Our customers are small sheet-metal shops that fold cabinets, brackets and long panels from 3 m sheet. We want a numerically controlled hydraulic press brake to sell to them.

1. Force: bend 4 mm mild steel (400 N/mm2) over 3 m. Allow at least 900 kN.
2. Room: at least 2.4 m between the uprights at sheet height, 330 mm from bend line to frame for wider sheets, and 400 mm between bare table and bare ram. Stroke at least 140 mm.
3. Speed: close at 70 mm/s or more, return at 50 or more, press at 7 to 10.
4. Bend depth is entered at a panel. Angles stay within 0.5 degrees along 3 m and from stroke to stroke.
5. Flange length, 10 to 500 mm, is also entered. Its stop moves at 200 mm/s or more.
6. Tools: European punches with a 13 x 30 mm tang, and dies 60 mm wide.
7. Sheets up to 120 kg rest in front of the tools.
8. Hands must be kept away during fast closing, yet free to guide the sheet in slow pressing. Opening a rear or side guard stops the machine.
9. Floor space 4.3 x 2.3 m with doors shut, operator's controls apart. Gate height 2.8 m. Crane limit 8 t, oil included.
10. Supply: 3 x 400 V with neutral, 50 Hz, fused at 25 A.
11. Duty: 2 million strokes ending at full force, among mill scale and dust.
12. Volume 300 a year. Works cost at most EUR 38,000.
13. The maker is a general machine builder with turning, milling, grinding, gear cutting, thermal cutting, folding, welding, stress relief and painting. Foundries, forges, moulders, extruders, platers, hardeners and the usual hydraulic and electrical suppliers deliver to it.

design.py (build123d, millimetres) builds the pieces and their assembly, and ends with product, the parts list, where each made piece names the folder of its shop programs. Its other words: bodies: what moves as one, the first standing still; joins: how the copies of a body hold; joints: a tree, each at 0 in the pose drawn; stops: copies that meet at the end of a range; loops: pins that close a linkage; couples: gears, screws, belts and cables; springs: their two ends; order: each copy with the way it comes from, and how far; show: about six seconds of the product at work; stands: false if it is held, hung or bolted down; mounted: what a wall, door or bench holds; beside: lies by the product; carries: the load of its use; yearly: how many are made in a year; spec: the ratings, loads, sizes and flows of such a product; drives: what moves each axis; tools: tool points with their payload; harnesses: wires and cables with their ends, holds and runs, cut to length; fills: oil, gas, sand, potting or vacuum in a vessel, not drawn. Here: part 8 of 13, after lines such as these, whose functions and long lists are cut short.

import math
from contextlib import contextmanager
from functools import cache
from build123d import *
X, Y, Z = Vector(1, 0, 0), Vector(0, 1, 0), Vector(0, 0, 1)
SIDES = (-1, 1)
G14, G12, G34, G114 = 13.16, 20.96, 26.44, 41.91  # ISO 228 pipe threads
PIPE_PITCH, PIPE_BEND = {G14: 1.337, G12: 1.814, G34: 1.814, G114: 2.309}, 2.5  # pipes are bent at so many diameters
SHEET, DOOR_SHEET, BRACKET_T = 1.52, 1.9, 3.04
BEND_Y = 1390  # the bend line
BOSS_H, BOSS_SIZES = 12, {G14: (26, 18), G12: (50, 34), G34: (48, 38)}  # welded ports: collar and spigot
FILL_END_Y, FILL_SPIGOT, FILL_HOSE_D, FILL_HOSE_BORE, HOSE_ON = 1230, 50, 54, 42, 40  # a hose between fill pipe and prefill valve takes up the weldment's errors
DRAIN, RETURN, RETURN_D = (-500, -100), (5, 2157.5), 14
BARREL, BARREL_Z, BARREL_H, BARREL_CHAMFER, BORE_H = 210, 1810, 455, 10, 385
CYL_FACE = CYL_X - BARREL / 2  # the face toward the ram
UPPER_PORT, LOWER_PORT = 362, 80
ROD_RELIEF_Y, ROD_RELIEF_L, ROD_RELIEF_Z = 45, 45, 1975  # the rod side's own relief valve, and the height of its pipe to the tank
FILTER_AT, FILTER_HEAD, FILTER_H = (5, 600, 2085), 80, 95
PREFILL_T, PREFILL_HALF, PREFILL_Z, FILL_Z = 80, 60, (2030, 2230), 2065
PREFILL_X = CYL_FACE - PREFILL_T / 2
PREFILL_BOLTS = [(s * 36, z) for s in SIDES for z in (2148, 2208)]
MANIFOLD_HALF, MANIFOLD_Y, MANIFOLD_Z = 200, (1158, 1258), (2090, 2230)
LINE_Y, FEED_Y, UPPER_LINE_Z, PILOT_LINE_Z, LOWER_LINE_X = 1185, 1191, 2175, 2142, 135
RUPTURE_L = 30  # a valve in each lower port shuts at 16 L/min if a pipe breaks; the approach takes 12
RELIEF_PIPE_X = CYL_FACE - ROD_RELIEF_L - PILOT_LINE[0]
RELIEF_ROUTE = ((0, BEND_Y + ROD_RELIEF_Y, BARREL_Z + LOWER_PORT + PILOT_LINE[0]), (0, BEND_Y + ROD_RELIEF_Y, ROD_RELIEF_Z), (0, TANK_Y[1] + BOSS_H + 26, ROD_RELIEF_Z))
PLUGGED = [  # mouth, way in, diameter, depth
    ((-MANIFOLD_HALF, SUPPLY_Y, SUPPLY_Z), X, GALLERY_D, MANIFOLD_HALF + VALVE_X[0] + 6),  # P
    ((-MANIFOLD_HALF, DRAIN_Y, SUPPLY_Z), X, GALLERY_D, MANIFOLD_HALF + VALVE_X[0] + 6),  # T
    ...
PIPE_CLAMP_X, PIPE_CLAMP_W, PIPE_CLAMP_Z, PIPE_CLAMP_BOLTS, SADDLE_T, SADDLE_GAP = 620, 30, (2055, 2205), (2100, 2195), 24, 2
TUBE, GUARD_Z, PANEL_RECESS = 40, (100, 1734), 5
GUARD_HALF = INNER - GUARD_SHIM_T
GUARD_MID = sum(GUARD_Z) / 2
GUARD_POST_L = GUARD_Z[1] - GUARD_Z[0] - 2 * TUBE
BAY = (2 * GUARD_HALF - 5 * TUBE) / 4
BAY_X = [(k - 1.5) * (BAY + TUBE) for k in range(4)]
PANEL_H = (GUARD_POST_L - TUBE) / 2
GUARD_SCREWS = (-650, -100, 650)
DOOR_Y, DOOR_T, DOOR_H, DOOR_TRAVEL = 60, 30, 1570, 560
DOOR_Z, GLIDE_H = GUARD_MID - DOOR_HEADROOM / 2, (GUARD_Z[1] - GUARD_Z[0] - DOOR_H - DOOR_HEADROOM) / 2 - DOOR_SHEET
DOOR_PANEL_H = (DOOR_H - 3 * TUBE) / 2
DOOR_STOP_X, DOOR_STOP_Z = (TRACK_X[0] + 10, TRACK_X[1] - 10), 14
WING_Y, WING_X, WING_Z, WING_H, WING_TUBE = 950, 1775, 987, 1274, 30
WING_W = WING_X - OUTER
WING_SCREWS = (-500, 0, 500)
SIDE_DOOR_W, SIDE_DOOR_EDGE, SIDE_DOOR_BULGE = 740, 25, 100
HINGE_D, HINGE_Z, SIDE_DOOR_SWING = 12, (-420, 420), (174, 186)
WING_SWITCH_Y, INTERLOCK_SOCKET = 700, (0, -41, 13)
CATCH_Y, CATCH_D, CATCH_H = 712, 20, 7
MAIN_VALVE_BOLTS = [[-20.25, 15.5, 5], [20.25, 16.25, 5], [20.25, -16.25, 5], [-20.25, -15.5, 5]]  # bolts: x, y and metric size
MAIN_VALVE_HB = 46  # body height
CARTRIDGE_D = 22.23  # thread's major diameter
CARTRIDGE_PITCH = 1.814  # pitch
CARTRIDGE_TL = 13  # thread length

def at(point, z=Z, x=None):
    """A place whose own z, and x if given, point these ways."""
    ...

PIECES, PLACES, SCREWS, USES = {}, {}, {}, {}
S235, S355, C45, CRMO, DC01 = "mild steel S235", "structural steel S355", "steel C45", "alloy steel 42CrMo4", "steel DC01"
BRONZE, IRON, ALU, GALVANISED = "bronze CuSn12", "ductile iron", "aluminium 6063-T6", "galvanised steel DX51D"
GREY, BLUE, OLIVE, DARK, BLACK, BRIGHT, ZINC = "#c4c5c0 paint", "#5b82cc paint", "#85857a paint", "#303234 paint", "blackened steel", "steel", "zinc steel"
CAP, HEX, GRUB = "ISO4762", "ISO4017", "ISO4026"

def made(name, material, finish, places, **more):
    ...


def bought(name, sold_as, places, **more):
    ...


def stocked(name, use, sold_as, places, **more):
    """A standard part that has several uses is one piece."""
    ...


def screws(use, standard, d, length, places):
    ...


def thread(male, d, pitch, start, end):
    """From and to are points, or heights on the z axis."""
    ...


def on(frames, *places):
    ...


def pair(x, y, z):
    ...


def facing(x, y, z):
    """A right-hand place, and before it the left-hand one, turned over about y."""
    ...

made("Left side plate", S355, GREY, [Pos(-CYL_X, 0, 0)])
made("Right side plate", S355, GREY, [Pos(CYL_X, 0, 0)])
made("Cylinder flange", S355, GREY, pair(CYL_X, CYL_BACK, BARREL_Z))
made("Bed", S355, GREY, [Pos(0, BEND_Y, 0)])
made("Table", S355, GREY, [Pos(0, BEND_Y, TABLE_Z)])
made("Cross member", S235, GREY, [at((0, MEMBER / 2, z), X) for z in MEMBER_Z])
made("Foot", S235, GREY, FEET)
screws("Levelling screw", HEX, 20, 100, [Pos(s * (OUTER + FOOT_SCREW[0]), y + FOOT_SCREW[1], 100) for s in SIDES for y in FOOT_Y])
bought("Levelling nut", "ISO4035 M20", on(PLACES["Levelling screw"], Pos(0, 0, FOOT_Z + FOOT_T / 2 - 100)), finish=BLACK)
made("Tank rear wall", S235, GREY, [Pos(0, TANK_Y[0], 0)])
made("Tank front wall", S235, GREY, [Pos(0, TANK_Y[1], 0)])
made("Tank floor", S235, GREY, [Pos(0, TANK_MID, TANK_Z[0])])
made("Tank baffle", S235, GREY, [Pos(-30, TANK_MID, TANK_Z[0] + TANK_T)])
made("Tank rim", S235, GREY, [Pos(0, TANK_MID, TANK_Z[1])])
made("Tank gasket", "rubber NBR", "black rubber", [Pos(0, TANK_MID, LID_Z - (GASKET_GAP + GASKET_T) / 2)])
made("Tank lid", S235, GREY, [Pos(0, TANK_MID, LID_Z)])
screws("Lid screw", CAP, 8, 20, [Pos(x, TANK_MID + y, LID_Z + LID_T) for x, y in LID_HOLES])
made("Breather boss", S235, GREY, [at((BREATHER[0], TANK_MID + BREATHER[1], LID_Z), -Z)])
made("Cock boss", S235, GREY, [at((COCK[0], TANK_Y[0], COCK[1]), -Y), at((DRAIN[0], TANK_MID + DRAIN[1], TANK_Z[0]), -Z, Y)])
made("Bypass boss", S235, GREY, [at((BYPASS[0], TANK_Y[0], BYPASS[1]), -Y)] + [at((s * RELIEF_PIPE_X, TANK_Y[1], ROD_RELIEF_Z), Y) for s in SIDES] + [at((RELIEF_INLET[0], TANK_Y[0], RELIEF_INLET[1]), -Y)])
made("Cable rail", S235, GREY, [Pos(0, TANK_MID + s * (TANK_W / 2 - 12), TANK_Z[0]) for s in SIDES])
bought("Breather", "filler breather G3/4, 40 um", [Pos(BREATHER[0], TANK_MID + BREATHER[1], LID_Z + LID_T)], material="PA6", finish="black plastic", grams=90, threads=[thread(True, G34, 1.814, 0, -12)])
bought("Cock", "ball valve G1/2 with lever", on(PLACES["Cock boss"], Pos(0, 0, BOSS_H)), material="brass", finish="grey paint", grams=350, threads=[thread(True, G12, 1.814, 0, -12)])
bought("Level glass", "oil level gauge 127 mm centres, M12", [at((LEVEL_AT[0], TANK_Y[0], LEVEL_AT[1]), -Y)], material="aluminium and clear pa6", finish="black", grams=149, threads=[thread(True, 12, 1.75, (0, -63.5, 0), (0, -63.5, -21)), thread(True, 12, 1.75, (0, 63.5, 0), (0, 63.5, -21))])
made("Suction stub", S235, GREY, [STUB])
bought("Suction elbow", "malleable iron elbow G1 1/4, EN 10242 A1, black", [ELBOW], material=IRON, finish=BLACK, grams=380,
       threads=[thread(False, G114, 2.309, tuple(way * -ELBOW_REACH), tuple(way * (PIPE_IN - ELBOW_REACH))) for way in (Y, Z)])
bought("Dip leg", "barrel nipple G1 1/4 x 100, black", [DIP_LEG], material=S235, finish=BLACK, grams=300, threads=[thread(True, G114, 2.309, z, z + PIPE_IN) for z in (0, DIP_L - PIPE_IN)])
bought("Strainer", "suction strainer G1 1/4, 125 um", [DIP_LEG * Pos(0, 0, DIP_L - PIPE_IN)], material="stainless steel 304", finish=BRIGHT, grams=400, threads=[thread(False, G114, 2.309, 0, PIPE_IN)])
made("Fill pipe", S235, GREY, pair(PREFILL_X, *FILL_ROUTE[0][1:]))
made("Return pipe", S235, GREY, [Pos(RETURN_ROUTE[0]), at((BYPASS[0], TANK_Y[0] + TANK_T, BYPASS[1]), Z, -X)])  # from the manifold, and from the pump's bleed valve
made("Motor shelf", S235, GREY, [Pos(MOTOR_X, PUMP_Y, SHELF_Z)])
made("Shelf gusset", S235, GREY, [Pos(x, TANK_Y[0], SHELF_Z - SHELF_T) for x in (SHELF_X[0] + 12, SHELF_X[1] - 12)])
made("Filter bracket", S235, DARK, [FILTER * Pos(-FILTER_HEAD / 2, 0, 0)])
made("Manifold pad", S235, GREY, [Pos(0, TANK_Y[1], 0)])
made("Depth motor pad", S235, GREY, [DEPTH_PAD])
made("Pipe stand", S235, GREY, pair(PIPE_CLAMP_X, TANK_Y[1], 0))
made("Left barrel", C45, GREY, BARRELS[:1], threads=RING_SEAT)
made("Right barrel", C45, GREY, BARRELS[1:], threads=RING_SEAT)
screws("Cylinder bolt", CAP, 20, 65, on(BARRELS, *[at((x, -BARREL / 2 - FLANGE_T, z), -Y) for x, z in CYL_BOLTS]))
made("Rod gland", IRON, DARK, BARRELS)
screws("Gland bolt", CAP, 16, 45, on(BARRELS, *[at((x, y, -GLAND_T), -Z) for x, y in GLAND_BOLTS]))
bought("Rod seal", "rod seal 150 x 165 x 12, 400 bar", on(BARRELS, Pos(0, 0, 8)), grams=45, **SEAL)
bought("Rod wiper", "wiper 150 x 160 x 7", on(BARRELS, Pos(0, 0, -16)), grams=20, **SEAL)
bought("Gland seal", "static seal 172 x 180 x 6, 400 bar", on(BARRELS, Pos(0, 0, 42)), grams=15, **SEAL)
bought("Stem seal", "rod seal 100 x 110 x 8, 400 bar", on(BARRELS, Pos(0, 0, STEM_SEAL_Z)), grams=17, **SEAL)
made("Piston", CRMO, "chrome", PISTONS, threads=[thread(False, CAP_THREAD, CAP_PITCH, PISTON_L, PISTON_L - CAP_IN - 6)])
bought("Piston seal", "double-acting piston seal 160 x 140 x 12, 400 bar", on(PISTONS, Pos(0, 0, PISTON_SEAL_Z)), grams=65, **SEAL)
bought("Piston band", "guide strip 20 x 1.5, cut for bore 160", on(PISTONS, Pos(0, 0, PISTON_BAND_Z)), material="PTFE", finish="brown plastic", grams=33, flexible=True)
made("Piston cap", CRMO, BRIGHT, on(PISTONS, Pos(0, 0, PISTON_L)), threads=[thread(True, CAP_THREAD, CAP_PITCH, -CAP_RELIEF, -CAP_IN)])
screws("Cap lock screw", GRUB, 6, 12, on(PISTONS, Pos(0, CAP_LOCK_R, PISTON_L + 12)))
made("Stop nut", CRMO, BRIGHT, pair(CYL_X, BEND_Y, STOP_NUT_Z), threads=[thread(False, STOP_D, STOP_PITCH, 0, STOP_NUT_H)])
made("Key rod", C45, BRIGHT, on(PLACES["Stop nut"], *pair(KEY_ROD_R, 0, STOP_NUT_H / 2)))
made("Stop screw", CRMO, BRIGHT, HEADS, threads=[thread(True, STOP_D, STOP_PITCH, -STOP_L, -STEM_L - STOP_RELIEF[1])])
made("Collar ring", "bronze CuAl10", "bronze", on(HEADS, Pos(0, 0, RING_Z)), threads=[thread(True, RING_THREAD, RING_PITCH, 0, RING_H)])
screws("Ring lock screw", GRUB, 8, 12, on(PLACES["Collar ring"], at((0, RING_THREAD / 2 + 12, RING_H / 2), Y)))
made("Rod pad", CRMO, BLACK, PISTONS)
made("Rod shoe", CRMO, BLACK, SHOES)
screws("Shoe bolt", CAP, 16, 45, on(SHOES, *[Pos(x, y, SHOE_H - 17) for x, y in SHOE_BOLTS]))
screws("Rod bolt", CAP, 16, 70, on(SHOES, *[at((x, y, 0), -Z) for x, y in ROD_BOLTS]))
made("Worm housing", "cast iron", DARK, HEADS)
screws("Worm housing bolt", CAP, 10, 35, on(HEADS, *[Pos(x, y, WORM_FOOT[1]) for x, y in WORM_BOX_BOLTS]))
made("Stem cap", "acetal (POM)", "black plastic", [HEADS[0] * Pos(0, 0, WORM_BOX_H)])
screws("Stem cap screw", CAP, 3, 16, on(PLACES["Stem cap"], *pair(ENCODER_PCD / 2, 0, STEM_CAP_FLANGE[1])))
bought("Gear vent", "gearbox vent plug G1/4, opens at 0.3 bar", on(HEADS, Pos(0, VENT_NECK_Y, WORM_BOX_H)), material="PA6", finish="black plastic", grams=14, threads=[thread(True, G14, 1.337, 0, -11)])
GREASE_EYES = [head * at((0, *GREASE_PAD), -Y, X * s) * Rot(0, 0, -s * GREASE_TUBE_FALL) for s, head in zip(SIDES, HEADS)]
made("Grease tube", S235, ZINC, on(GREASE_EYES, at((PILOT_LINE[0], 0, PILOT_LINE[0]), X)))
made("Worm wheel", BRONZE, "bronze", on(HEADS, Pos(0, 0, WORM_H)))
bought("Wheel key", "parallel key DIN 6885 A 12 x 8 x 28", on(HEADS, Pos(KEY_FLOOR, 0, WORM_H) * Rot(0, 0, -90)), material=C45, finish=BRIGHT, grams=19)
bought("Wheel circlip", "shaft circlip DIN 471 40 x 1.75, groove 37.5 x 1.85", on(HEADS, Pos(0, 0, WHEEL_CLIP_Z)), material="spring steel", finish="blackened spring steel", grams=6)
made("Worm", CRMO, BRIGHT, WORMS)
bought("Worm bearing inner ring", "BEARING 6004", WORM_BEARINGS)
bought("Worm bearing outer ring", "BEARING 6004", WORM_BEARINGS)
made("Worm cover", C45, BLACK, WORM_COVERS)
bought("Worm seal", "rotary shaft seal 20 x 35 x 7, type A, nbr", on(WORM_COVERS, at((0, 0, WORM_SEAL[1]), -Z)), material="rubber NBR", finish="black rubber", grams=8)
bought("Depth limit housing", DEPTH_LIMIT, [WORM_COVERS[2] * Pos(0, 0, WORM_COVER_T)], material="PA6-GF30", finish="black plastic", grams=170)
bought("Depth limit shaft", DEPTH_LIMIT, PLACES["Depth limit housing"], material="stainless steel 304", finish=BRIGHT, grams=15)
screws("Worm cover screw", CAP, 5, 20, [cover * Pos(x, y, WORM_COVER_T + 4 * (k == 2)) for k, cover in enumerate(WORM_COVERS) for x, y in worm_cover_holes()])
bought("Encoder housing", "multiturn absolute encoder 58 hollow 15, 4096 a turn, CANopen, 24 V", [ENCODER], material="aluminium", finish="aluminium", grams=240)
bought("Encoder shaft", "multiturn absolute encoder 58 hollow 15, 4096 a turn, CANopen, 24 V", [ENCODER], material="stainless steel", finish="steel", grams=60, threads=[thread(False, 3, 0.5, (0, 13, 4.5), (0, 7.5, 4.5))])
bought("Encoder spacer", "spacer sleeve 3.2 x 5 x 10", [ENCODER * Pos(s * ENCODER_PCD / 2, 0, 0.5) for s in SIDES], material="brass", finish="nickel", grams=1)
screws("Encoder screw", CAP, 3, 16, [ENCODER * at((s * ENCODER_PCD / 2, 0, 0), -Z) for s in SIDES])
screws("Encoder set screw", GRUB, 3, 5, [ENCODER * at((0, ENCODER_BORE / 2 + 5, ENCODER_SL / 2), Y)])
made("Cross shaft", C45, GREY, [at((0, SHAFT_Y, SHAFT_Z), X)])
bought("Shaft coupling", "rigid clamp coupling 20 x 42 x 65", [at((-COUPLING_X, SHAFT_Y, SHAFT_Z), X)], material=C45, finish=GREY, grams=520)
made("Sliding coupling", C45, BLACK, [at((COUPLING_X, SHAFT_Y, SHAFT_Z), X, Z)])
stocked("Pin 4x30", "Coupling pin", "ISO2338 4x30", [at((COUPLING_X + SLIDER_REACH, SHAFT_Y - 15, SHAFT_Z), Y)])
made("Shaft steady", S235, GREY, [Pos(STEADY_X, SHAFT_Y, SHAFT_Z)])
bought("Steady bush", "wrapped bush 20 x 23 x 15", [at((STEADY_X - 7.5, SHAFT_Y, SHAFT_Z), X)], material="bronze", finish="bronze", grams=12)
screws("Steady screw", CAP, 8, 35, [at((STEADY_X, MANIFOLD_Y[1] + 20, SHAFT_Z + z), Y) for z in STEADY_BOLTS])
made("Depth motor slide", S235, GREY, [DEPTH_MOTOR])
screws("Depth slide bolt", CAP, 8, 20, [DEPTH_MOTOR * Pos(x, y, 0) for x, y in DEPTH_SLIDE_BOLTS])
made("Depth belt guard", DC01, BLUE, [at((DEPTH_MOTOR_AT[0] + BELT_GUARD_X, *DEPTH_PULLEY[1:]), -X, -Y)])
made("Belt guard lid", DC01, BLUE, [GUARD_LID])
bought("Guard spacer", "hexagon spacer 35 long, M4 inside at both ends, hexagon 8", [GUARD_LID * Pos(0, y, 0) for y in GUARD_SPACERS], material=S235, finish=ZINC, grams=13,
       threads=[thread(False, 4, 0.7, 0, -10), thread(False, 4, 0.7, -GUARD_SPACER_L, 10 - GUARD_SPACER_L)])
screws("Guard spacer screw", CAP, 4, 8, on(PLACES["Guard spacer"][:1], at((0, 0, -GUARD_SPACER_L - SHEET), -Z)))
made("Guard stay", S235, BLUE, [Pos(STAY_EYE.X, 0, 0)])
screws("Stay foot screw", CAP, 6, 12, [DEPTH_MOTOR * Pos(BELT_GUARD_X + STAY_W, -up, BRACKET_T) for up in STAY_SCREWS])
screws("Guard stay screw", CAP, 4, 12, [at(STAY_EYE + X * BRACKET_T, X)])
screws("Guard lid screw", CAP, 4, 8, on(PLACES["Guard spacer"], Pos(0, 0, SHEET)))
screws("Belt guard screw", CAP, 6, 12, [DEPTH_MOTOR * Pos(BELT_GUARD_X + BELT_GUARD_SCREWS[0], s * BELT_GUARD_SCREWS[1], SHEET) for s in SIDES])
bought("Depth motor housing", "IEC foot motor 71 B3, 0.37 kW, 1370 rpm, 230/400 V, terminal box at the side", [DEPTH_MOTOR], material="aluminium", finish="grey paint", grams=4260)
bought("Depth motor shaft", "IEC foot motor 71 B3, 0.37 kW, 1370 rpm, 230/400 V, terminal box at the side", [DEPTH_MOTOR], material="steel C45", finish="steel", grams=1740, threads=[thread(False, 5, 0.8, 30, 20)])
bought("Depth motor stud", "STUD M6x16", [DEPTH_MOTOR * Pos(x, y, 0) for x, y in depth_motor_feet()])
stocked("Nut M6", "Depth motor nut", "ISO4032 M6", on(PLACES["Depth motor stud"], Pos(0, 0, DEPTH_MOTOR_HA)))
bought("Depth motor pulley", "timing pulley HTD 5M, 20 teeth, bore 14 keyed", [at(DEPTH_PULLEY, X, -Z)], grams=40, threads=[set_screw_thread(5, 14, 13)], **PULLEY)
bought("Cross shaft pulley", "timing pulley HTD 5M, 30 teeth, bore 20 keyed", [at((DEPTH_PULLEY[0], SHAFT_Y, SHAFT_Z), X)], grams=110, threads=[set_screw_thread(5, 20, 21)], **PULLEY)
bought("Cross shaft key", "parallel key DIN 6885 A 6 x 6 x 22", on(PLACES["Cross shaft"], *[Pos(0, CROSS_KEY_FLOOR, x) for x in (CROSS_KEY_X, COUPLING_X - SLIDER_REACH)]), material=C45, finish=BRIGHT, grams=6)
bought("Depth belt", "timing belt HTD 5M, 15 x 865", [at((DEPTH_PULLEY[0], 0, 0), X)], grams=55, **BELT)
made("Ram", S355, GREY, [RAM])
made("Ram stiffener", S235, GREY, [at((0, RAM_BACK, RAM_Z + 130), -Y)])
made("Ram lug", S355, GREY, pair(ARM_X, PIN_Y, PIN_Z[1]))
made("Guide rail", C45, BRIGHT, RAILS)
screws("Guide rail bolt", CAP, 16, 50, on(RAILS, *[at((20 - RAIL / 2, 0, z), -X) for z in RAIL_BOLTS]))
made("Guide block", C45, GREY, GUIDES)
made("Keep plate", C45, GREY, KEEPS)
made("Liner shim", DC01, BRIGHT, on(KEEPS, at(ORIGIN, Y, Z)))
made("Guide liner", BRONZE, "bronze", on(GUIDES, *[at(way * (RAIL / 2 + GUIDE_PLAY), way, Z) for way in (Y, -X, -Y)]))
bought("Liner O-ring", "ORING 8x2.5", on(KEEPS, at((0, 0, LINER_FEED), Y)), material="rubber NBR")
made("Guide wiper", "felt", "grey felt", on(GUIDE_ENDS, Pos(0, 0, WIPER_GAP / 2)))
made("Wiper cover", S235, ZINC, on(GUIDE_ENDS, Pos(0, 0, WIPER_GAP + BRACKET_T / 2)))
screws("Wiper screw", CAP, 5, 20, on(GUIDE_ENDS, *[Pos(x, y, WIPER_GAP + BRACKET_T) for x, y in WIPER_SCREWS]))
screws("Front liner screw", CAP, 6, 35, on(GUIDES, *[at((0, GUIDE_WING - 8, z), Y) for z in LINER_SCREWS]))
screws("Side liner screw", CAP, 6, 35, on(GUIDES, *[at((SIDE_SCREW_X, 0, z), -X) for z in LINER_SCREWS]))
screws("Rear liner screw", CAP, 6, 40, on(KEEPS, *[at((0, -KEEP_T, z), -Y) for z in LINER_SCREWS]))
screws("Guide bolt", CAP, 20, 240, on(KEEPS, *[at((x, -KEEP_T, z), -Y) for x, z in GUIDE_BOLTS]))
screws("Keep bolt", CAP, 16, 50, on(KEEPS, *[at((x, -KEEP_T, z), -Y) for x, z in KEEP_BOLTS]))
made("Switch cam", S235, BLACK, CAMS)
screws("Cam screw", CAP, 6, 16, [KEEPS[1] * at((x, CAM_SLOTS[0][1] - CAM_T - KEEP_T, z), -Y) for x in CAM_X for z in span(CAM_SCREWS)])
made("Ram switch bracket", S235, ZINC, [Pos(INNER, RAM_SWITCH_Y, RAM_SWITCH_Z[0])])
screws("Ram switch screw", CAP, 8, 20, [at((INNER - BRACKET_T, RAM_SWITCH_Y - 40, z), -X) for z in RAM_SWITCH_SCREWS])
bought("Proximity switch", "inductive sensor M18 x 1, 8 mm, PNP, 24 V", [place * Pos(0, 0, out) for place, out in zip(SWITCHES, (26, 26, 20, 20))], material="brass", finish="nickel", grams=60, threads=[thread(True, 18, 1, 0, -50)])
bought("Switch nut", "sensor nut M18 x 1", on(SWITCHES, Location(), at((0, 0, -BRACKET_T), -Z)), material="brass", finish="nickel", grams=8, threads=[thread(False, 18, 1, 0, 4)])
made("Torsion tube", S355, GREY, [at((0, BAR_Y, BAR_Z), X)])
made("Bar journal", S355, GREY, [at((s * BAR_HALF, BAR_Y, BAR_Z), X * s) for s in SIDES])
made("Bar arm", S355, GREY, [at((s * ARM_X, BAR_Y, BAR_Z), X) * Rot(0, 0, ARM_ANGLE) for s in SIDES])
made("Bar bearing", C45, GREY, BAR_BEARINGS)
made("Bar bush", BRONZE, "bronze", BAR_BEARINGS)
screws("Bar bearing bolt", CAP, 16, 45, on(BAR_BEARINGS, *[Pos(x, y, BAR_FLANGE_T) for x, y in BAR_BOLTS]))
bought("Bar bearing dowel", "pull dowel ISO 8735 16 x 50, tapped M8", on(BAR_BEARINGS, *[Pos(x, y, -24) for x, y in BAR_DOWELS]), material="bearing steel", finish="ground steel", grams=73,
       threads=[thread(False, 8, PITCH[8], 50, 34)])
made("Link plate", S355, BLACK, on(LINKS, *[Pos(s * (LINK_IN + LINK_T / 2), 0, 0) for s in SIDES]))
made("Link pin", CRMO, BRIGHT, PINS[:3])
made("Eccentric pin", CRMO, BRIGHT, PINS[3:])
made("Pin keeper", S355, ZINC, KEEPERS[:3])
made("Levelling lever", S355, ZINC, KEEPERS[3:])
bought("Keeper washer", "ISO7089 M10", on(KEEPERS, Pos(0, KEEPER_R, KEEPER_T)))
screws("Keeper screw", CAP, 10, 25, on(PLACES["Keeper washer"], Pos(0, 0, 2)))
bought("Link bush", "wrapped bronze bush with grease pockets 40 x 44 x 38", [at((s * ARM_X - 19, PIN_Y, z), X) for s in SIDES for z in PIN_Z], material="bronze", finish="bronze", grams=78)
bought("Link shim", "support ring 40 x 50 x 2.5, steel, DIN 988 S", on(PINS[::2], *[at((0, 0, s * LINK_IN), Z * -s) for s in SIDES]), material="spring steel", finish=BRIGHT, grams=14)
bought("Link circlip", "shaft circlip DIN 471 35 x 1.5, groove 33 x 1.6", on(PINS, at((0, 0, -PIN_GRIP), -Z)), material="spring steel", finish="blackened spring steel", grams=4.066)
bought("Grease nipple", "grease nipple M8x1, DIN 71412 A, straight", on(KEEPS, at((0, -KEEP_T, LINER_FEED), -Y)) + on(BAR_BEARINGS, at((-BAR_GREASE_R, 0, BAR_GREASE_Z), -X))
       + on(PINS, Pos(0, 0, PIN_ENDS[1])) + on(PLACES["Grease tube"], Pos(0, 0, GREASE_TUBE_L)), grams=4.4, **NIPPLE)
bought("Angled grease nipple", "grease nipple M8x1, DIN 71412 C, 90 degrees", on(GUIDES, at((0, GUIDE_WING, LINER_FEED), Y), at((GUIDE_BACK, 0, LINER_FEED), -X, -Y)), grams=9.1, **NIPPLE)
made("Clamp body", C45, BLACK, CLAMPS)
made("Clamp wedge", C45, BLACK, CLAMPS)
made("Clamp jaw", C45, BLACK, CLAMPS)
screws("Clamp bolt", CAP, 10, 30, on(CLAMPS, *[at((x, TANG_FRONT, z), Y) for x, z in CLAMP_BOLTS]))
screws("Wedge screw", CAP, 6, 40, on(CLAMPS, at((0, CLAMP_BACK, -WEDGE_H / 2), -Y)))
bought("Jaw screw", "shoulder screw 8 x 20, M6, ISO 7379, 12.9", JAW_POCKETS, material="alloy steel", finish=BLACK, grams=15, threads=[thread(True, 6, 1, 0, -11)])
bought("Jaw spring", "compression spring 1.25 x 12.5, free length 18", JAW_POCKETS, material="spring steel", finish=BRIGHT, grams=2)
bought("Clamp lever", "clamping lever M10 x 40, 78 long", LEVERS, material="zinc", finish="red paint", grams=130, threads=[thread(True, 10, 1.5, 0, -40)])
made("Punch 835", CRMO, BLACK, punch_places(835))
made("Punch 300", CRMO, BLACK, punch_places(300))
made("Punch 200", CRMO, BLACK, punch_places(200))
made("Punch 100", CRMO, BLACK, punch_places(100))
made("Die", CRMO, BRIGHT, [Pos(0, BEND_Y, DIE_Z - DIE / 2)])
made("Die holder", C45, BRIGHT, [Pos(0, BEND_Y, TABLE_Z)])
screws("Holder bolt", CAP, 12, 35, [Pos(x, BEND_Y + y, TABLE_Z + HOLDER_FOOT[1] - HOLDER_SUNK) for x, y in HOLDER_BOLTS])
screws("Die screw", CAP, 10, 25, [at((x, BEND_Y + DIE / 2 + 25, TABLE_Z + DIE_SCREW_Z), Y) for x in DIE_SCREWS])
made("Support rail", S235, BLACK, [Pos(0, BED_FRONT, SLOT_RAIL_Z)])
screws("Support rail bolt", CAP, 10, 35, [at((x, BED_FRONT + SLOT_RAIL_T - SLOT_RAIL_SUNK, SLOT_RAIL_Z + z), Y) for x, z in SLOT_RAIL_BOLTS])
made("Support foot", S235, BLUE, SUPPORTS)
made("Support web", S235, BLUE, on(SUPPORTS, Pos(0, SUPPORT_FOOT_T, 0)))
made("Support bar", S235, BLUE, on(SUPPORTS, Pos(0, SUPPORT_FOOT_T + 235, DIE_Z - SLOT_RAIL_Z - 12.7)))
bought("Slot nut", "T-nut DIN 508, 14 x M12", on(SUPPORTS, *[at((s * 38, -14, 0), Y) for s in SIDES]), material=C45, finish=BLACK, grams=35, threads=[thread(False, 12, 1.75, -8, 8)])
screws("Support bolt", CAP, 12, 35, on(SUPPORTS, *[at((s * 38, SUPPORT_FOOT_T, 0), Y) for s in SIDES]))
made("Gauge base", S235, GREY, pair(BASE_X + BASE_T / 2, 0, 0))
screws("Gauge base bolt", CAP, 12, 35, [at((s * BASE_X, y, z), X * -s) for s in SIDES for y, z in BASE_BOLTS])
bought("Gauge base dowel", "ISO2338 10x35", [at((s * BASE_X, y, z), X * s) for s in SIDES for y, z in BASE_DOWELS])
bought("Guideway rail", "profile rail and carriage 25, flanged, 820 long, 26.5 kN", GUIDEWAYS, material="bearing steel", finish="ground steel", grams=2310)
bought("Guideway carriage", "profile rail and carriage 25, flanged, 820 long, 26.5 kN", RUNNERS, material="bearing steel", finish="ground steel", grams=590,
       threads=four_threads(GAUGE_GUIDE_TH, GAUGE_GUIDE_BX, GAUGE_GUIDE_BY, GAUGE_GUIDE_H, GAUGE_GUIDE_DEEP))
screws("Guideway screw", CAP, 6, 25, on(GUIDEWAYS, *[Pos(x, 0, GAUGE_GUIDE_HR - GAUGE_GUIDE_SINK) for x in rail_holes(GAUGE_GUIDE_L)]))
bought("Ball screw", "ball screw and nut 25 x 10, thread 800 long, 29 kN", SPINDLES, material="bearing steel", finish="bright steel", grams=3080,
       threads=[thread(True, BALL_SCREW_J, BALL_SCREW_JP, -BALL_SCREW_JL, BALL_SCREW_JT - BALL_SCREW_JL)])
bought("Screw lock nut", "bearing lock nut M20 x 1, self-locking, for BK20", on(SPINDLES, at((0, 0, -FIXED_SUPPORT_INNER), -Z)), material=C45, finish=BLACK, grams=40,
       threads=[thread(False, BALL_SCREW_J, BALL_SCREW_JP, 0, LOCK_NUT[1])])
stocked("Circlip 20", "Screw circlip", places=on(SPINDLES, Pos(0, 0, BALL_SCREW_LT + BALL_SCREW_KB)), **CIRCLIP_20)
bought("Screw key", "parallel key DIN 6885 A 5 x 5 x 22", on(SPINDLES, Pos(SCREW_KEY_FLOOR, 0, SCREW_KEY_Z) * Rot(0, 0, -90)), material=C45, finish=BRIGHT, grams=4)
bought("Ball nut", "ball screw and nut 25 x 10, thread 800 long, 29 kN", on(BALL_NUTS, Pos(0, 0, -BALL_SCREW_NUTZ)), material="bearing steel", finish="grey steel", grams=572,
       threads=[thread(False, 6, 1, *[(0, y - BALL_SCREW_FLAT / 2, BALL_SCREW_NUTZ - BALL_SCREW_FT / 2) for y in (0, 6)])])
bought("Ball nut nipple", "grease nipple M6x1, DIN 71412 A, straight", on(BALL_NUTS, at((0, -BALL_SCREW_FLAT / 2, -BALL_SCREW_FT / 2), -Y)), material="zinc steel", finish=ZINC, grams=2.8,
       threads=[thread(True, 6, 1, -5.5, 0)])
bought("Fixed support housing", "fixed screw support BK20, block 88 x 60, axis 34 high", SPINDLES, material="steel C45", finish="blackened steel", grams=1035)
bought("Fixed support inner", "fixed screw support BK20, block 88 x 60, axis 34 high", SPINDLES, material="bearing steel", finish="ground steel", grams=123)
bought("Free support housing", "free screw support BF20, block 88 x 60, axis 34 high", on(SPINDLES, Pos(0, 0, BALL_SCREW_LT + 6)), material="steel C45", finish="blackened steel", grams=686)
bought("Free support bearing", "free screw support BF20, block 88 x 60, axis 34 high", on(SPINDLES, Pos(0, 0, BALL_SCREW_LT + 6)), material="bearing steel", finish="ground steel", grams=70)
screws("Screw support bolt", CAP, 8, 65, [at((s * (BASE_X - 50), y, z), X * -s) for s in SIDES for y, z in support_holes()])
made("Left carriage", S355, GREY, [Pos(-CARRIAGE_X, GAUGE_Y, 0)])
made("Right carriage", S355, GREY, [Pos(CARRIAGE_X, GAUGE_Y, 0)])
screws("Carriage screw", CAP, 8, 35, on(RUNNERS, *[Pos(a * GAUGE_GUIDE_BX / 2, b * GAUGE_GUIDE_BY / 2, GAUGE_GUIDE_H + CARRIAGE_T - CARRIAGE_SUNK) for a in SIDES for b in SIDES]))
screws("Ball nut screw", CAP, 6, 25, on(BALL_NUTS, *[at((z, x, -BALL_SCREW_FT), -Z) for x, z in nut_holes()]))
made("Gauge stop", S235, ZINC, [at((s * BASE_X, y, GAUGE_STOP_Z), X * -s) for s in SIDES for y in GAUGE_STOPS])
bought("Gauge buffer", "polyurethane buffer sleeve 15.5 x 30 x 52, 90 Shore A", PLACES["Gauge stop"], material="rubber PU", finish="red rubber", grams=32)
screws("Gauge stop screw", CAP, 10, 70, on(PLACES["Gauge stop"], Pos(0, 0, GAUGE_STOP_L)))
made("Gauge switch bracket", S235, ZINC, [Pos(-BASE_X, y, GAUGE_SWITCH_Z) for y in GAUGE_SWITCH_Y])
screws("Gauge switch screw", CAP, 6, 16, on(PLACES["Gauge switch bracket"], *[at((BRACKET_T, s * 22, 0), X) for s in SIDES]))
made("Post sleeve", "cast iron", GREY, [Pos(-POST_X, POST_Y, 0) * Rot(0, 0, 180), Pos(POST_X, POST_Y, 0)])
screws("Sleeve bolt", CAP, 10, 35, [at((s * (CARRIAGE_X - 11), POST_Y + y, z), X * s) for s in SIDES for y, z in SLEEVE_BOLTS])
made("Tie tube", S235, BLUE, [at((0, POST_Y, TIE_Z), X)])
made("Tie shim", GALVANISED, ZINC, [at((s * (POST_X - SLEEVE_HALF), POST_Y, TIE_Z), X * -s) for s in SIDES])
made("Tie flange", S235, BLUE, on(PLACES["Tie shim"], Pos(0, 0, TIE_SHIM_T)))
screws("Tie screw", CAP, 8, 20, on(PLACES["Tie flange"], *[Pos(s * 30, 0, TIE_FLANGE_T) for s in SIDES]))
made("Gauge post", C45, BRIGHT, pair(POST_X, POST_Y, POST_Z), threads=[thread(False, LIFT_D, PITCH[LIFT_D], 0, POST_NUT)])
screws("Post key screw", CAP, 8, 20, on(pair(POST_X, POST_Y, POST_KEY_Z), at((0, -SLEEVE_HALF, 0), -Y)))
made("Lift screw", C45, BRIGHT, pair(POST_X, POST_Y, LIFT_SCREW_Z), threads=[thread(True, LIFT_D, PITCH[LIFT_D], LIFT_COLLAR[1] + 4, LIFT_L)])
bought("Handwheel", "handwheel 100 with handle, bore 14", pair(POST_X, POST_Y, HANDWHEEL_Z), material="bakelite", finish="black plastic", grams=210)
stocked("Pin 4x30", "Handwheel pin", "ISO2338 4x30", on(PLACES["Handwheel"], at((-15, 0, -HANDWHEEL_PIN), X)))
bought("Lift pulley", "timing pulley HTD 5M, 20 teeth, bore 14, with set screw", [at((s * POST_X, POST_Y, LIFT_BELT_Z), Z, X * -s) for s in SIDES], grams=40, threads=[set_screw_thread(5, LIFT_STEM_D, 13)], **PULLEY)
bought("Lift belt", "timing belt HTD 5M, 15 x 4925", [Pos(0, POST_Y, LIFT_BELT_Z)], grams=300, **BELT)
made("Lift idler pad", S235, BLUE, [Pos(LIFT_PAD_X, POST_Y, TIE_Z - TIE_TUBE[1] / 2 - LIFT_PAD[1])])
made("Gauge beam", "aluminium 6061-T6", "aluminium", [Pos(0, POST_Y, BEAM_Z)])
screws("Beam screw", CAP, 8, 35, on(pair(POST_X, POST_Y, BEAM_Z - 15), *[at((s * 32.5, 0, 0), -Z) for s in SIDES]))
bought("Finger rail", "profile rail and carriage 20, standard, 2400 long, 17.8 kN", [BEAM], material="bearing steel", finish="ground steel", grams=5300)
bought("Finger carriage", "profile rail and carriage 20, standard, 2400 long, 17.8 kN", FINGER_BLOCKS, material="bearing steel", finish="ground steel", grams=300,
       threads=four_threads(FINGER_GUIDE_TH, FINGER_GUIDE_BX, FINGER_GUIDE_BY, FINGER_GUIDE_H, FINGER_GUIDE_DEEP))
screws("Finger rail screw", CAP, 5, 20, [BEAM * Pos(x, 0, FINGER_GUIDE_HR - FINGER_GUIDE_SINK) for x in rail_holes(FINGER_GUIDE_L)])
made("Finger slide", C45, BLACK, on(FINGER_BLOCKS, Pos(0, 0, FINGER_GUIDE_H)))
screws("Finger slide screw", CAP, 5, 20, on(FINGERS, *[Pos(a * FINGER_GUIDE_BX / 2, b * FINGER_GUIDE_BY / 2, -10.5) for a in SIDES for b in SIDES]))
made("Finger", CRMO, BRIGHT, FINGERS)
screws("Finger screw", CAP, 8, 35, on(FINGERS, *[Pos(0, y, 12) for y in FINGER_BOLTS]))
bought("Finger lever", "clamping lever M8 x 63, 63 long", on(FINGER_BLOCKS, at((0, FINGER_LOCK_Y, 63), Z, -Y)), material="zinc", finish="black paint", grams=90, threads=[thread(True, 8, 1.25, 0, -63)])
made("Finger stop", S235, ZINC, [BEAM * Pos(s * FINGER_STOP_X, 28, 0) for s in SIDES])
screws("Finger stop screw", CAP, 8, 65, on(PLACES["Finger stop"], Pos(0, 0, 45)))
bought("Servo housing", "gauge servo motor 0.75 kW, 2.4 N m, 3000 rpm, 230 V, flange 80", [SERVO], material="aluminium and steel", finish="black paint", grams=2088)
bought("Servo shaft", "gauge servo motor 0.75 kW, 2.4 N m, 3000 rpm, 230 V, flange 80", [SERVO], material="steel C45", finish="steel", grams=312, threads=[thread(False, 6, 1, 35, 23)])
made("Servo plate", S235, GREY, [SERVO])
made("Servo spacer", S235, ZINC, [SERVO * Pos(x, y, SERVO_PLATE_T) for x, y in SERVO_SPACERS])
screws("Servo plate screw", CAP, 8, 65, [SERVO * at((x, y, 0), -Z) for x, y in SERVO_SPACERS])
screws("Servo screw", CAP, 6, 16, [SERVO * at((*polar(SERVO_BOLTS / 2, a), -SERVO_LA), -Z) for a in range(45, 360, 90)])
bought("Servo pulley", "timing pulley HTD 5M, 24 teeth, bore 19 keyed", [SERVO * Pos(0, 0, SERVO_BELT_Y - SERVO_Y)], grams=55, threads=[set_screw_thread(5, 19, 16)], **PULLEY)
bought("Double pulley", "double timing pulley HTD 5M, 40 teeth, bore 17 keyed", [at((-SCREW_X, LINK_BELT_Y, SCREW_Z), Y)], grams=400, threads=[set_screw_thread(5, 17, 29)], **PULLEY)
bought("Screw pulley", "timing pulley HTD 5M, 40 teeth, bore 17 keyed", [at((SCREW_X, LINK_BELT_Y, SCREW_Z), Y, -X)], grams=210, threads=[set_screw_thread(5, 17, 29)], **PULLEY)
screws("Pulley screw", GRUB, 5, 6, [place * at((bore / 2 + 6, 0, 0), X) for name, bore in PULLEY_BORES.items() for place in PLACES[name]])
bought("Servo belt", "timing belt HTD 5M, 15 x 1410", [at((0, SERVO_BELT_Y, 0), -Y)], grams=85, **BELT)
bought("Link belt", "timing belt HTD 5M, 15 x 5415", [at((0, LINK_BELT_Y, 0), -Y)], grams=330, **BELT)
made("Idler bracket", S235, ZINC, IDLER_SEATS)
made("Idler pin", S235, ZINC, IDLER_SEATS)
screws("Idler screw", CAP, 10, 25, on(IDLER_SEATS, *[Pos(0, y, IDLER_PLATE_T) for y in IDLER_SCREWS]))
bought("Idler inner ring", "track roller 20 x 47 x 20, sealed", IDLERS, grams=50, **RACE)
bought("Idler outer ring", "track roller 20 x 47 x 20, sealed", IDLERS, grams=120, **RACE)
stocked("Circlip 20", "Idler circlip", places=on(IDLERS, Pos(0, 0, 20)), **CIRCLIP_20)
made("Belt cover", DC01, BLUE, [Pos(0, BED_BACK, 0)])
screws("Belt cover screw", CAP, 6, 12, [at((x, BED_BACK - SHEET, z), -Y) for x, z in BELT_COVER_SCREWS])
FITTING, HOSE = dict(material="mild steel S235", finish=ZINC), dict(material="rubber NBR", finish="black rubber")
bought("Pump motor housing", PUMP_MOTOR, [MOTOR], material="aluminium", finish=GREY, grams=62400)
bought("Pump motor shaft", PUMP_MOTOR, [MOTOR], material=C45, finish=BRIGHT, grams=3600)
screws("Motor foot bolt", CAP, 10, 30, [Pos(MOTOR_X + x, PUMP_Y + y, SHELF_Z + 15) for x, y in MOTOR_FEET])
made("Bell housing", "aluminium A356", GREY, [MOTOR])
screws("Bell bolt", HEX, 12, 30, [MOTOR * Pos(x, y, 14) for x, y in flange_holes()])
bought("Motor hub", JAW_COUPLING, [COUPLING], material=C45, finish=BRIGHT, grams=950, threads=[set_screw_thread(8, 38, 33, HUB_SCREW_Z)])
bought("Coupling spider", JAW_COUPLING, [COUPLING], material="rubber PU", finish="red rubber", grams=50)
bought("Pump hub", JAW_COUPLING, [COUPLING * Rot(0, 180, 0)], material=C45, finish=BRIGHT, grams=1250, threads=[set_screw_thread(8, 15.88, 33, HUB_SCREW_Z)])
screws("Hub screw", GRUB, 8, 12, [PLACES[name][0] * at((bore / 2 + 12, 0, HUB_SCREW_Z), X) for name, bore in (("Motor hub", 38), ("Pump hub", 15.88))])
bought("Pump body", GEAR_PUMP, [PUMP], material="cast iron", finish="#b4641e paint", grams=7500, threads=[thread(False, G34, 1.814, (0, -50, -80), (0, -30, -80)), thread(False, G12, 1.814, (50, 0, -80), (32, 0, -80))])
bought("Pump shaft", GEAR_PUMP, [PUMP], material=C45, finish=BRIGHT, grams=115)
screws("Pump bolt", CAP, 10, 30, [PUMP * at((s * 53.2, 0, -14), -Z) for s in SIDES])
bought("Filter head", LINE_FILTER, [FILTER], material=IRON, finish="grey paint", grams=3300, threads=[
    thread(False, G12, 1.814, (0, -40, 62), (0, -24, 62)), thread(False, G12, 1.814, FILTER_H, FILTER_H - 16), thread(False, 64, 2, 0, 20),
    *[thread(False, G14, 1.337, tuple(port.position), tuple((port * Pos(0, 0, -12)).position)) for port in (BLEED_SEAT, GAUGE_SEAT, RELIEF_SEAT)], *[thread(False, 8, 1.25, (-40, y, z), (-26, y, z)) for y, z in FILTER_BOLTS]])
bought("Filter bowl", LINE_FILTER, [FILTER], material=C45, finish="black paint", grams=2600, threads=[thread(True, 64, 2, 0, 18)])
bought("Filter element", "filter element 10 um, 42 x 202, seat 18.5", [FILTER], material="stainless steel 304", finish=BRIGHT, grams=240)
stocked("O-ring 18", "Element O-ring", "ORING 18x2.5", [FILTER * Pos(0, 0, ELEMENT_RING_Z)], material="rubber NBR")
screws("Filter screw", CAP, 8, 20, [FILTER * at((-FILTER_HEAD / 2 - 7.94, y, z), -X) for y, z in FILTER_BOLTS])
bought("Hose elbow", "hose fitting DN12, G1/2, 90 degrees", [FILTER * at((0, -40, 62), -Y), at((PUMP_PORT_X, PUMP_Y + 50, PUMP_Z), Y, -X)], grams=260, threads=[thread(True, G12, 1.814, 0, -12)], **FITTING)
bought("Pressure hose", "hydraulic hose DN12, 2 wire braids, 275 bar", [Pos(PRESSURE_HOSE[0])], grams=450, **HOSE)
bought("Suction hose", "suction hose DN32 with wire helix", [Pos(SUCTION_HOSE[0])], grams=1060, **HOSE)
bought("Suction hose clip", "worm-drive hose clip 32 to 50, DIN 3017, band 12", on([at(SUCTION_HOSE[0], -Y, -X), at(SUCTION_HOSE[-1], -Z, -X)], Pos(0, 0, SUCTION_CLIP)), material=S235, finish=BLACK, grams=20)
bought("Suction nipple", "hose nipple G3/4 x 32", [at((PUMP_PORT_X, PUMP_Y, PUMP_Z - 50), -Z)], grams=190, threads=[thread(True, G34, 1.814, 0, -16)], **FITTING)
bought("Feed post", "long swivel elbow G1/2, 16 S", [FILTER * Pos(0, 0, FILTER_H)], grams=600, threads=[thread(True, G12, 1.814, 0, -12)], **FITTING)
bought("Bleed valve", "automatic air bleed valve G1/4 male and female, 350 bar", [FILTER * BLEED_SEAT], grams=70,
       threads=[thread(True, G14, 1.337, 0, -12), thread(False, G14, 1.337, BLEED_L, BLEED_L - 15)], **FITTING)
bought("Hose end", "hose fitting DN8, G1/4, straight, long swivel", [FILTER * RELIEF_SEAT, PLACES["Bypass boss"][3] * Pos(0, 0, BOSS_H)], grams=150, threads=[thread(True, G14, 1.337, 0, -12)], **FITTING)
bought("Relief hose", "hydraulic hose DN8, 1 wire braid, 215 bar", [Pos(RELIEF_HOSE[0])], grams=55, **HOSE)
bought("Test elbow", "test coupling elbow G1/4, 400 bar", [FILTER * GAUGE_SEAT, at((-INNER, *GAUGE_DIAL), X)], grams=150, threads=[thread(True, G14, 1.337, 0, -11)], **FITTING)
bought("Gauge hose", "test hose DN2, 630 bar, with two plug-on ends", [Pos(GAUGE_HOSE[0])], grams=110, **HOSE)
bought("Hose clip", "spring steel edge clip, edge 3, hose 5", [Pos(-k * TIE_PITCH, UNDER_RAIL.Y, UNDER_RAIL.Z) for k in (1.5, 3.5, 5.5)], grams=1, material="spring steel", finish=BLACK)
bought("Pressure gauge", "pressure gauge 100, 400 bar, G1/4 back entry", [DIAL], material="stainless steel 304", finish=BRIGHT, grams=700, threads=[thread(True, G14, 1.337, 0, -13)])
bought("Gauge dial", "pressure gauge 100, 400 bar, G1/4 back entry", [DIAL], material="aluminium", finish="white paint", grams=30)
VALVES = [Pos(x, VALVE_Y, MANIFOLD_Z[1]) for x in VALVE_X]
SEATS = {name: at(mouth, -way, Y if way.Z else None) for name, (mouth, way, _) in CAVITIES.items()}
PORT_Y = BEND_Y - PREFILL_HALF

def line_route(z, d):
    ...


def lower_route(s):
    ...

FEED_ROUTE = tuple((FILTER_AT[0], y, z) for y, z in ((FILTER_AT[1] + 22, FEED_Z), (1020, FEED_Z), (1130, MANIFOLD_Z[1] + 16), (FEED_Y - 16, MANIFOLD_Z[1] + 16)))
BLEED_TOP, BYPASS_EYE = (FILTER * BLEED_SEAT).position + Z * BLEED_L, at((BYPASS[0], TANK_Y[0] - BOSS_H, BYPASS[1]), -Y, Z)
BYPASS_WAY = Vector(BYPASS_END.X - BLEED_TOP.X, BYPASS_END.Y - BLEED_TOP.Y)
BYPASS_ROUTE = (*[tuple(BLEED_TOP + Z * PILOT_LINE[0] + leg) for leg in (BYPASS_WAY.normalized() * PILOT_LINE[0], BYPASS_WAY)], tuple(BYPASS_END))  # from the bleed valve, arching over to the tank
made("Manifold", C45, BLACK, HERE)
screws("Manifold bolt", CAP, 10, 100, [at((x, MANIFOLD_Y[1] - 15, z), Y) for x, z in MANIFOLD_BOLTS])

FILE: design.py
bought("Manifold plug", "screw plug G1/4 with NBR profile seal, 400 bar", [at(mouth, -way) for mouth, way, *_ in PLUGGED], grams=18, threads=[thread(True, G14, 1.337, 0, -12)], **FITTING)
stocked("O-ring 18", "Return O-ring", "ORING 18x2.5", [at((RETURN[0], MANIFOLD_Y[0] + 0.95, RETURN[1]), Y)], material="rubber NBR")
bought("Main valve body", "solenoid spool valve NG6, 4/3 centred, 24 V dc, 60 L/min", VALVES[:1], material="cast iron", finish="dark grey paint", grams=1000)
bought("Main valve solenoids", "solenoid spool valve NG6, 4/3 centred, 24 V dc, 60 L/min", VALVES[:1], material="steel and copper", finish="black", grams=972)
bought("Pilot valve body", "solenoid spool valve NG6, 4/2 spring return, 24 V dc, 60 L/min", VALVES[1:], material="cast iron", finish="dark grey paint", grams=1000)
bought("Pilot valve solenoids", "solenoid spool valve NG6, 4/2 spring return, 24 V dc, 60 L/min", VALVES[1:], material="steel and copper", finish="black", grams=486)
screws("Valve screw", CAP, 5, 45, on(VALVES, *[Pos(x, y, 0.75 * MAIN_VALVE_HB) for x, y, _ in MAIN_VALVE_BOLTS]))
CARTRIDGE = dict(material="steel", finish=ZINC, threads=[thread(True, CARTRIDGE_D, CARTRIDGE_PITCH, -3, -CARTRIDGE_TL)])
bought("Relief valve", "cartridge valve size 10, relief, 7/8-14 UNF, 50 L/min", [SEATS["main relief"]], grams=220, **CARTRIDGE)
bought("Counterbalance valve", "cartridge valve size 10, differential-area relief from side to nose, 7/8-14 UNF, 50 L/min", [SEATS["counterbalance"]], grams=200, **CARTRIDGE)
bought("Force valve", "cartridge valve size 10, proportional relief 7 to 250 bar, 7/8-14 UNF, 50 L/min, 24 V 0.7 A coil with cable plug", [SEATS["force"] * Rot(0, 0, 90)], grams=450, **CARTRIDGE)
RUPTURE_PORTS = [at((s * CYL_FACE, BEND_Y, BARREL_Z + LOWER_PORT), X * -s, -Y) for s in SIDES]
bought("Rupture valve", "pipe rupture valve G1/2 male and female, shuts at 16 L/min, 350 bar", RUPTURE_PORTS, grams=150,
       threads=[thread(True, G12, 1.814, 0, -12), thread(False, G12, 1.814, RUPTURE_L, RUPTURE_L - 15)], **FITTING)
RELIEF_PORTS = [at((s * CYL_FACE, BEND_Y + ROD_RELIEF_Y, BARREL_Z + LOWER_PORT), X * -s, Z) for s in SIDES]
bought("Rod relief valve", "in-line relief valve G1/4 male and female, direct-acting poppet, sealed at 150 bar, 20 L/min, 400 bar", RELIEF_PORTS, grams=130,
       threads=[thread(True, G14, 1.337, 0, -12), thread(False, G14, 1.337, ROD_RELIEF_L, ROD_RELIEF_L - 15)], **FITTING)
bought("Check valve", "cartridge valve size 10, check, 7/8-14 UNF, 50 L/min", [SEATS["check"]], grams=117, **CARTRIDGE)
bought("Seat valve", "cartridge valve size 10, solenoid 2/2, 7/8-14 UNF, 50 L/min, 24 V coil with cable plug", [SEATS["seat"], SEATS["blocking"] * Rot(0, 0, 180)], grams=479, **CARTRIDGE)
bought("Throttle valve", "cartridge valve size 10, needle, 7/8-14 UNF, 50 L/min", [SEATS["throttle"]], grams=170, **CARTRIDGE)
PREFILL = dict(material=IRON, finish=BLACK, grams=12000, threads=[thread(False, d, PIPE_PITCH[d], (0, -PREFILL_HALF, z), (0, 14 - PREFILL_HALF, z)) for d, z in ((G12, UPPER_LINE_Z), (G14, PILOT_LINE_Z))])
bought("Left prefill valve", "prefill valve DN32, pilot-operated, 160 L/min, 315 bar, left-hand", [Pos(-PREFILL_X, BEND_Y, 0)], **PREFILL)
bought("Right prefill valve", "prefill valve DN32, pilot-operated, 160 L/min, 315 bar, right-hand", [Pos(PREFILL_X, BEND_Y, 0)], **PREFILL)
bought("Prefill O-ring", "ORING 36x3", [at((s * (CYL_FACE - 1.15), BEND_Y, BARREL_Z + UPPER_PORT), X * s) for s in SIDES], material="rubber NBR")
FILL_HOSE_L = BEND_Y - PREFILL_HALF - FILL_SPIGOT - FILL_END_Y + 2 * HOSE_ON
bought("Fill hose", "suction hose DN42 with wire helix, 130 long", [at((s * PREFILL_X, FILL_END_Y - HOSE_ON, FILL_Z), Y) for s in SIDES], grams=170, **HOSE)
bought("Fill hose clip", "worm-drive hose clip 40 to 60, DIN 3017, band 12", on(PLACES["Fill hose"], *[Pos(0, 0, z) for z in (HOSE_ON / 2, FILL_HOSE_L - HOSE_ON / 2)]),
       material="stainless steel 304", finish=BRIGHT, grams=25)
screws("Prefill bolt", CAP, 12, 90, [at((s * (CYL_FACE - PREFILL_T + 5), BEND_Y + y, z), X * -s) for s in SIDES for y, z in PREFILL_BOLTS])
made("Upper pipe", S235, ZINC, facing(*line_route(UPPER_LINE_Z, 16)[0]))
made("Pilot pipe", S235, ZINC, facing(*line_route(PILOT_LINE_Z, 10)[0]))
made("Left lower pipe", S235, ZINC, [Pos(lower_route(-1)[0])])
made("Right lower pipe", S235, ZINC, [Pos(lower_route(1)[0])])
made("Feed pipe", S235, ZINC, [Pos(FEED_ROUTE[0])])
made("Bypass pipe", S235, ZINC, [Pos(BYPASS_ROUTE[0])])
made("Relief pipe", S235, ZINC, pair(RELIEF_PIPE_X, *RELIEF_ROUTE[0][1:]))
made("Pipe saddle", "aluminium 6061-T6", "aluminium", on(pair(PIPE_CLAMP_X, LINE_Y, 0), Rot(0, 0, 180), Location()))
screws("Pipe clamp bolt", CAP, 8, 65, on(pair(PIPE_CLAMP_X, LINE_Y + SADDLE_GAP / 2 + SADDLE_T, 0), *[at((0, 0, z), Y) for z in PIPE_CLAMP_BOLTS]))
bought("Large stud fitting", "male stud fitting G1/2, 16 S", [at((s * MANIFOLD_HALF, LINE_Y, UPPER_LINE_Z), X * s) for s in SIDES], grams=130, threads=[thread(True, G12, 1.814, 0, -12)], **FITTING)
bought("Small stud fitting", "male stud fitting G1/4, 10 L", [at((s * MANIFOLD_HALF, LINE_Y, PILOT_LINE_Z), X * s) for s in SIDES] + on(PLACES["Bypass boss"][1:3], Pos(0, 0, BOSS_H)), grams=60, threads=[thread(True, G14, 1.337, 0, -12)], **FITTING)
LARGE_EYES = [at((s * PREFILL_X, PORT_Y, UPPER_LINE_Z), -Y, X * -s) for s in SIDES] + [at((FILTER_AT[0], FEED_Y, MANIFOLD_Z[1]), Z, -Y)]
LARGE_EYES += [eye for s, port in zip(SIDES, RUPTURE_PORTS) for eye in (at((s * LOWER_LINE_X, LINE_Y, MANIFOLD_Z[0]), -Z, X * s), port * Pos(0, 0, RUPTURE_L))]
SMALL_EYES = [at((s * PREFILL_X, PORT_Y, PILOT_LINE_Z), -Y, X * -s) for s in SIDES] + [at(BLEED_TOP, Z, BYPASS_WAY), BYPASS_EYE]
SMALL_EYES += on(RELIEF_PORTS, Pos(0, 0, ROD_RELIEF_L)) + GREASE_EYES
bought("Large banjo eye", "braze-on banjo eye G1/2 for tube 16", LARGE_EYES, grams=190, **FITTING)
bought("Small banjo eye", "braze-on banjo eye G1/4 for tube 10", SMALL_EYES, grams=55, **FITTING)
bought("Large banjo bolt", "banjo bolt G1/2 with sealing edge", on(LARGE_EYES, Pos(0, 0, 32)), grams=120, threads=[thread(True, G12, 1.814, -30, -44)], **FITTING)
bought("Small banjo bolt", "banjo bolt G1/4 with sealing edge", on(SMALL_EYES, Pos(0, 0, 20)), grams=45, threads=[thread(True, G14, 1.337, -18, -32)], **FITTING)

# Rear guard
FIXED_BAYS, STILE_X = [BAY_X[0], *BAY_X[2:]], [BAY_X[1] + s * (BAY + TUBE) / 2 for s in SIDES]
made("Guard rail", S235, BLUE, [at((0, TUBE / 2, GUARD_MID + s * (GUARD_POST_L + TUBE) / 2), X) for s in SIDES])
made("Guard end post", S235, BLUE, [at((s * (GUARD_HALF - TUBE / 2), TUBE / 2, GUARD_MID), Z, X * s) for s in SIDES])
made("Guard mullion", S235, BLUE, [Pos(k * (BAY + TUBE), TUBE / 2, GUARD_MID) for k in (-1, 0, 1)])
made("Guard transom", S235, BLUE, [at((x, TUBE / 2, GUARD_MID), X) for x in FIXED_BAYS])
made("Guard panel", DC01, BLUE, [at((x, PANEL_RECESS, GUARD_MID + s * (PANEL_H + TUBE) / 2), Y) for x in FIXED_BAYS for s in SIDES])
made("Guard shim", S235, ZINC, [at((s * GUARD_HALF, TUBE / 2, GUARD_MID + z), X * s) for s in SIDES for z in GUARD_SCREWS])
screws("Guard screw", CAP, 8, 20, on(PLACES["Guard shim"], at((0, 0, -2), -Z)))
made("Door track", DC01, BLUE, [Pos(0, DOOR_Y, GUARD_Z[0]), at((0, DOOR_Y, GUARD_Z[1]), -Z)])
made("Door stop", S235, BLUE, [Pos(x, DOOR_Y, GUARD_Z[0] + DOOR_STOP_Z) for x in DOOR_STOP_X])
screws("Door stop screw", CAP, 6, 16, on(PLACES["Door stop"], at((0, TUBE / 2, 0), Y)))
made("Door stile", S235, BLUE, [Pos(x, DOOR_Y, DOOR_Z) for x in STILE_X])
made("Door rail", S235, BLUE, [at((BAY_X[1], DOOR_Y, DOOR_Z + k * (DOOR_PANEL_H + TUBE)), X) for k in (-1, 0, 1)])
made("Door panel", DC01, BLUE, [at((BAY_X[1], DOOR_Y - DOOR_T / 2 + PANEL_RECESS, DOOR_Z + s * (DOOR_PANEL_H + TUBE) / 2), Y) for s in SIDES])
made("Door glide", "acetal (POM)", "black plastic", [at((x, DOOR_Y, DOOR_Z + s * DOOR_H / 2), Z * s) for x in STILE_X for s in SIDES])
made("Door pull", S235, DARK, [Pos(STILE_X[0] + 48, DOOR_Y - DOOR_T / 2, DOOR_Z)])
INTERLOCKS = [at((STILE_X[0] - 35, TUBE, GUARD_MID), Y)] + [at((s * (WING_X - WING_TUBE / 2), WING_Y + WING_SWITCH_Y, WING_Z - WING_H / 2 + WING_TUBE), Z) for s in SIDES]
made("Interlock pad", S235, BLUE, INTERLOCKS)
bought("Interlock", "inductive safety switch, 2 safety inputs, 2 OSSD, 24 V, M8 socket", on(INTERLOCKS, Pos(0, 0, 6.35)), material="PBT-GF30", finish="yellow plastic", grams=90)
screws("Interlock screw", CAP, 4, 20, on(INTERLOCKS, *[Pos(0, s * 22, 6.35 + 16) for s in SIDES]))

# Side guards
WINGS, WING_EDGE = facing(WING_X, WING_Y, WING_Z), (WING_H - WING_TUBE) / 2
HINGES = on(WINGS, *[Pos(0, -HINGE_D / 2 - 1, z) for z in HINGE_Z])
CATCHES = on(WINGS, *[Pos(0, CATCH_Y, s * WING_EDGE) for s in SIDES])
made("Wing rail", S235, BLUE, on(WINGS, *[at((-WING_W / 2, WING_TUBE / 2, s * WING_EDGE), X) for s in SIDES]))
made("Wing post", S235, BLUE, on(WINGS, Pos(WING_TUBE / 2 - WING_W, WING_TUBE / 2, 0)))
made("Hinge post", S235, BLUE, on(WINGS, Pos(-WING_TUBE / 2, WING_TUBE / 2, 0)))
made("Wing arm", S235, BLUE, on(WINGS, *[at((-WING_TUBE / 2, (SIDE_DOOR_W + WING_TUBE) / 2, s * WING_EDGE), Y) for s in SIDES]))
made("Wing panel", DC01, BLUE, on(WINGS, at((-WING_W / 2, PANEL_RECESS, 0), Y, -X)))
screws("Wing screw", CAP, 8, 20, on(WINGS, *[at((2 - WING_W, WING_TUBE / 2, z), X) for z in WING_SCREWS]))
made("Side door skin", DC01, BLUE, WINGS)
made("Side door cheek", DC01, BLUE, WINGS)
made("Side door front", DC01, BLUE, on(WINGS, Pos(0, SIDE_DOOR_W - DOOR_SHEET, 0)))
made("Catch strike", DC01, BLUE, on(CATCHES, Pos(CATCH_H, 0, 0)))
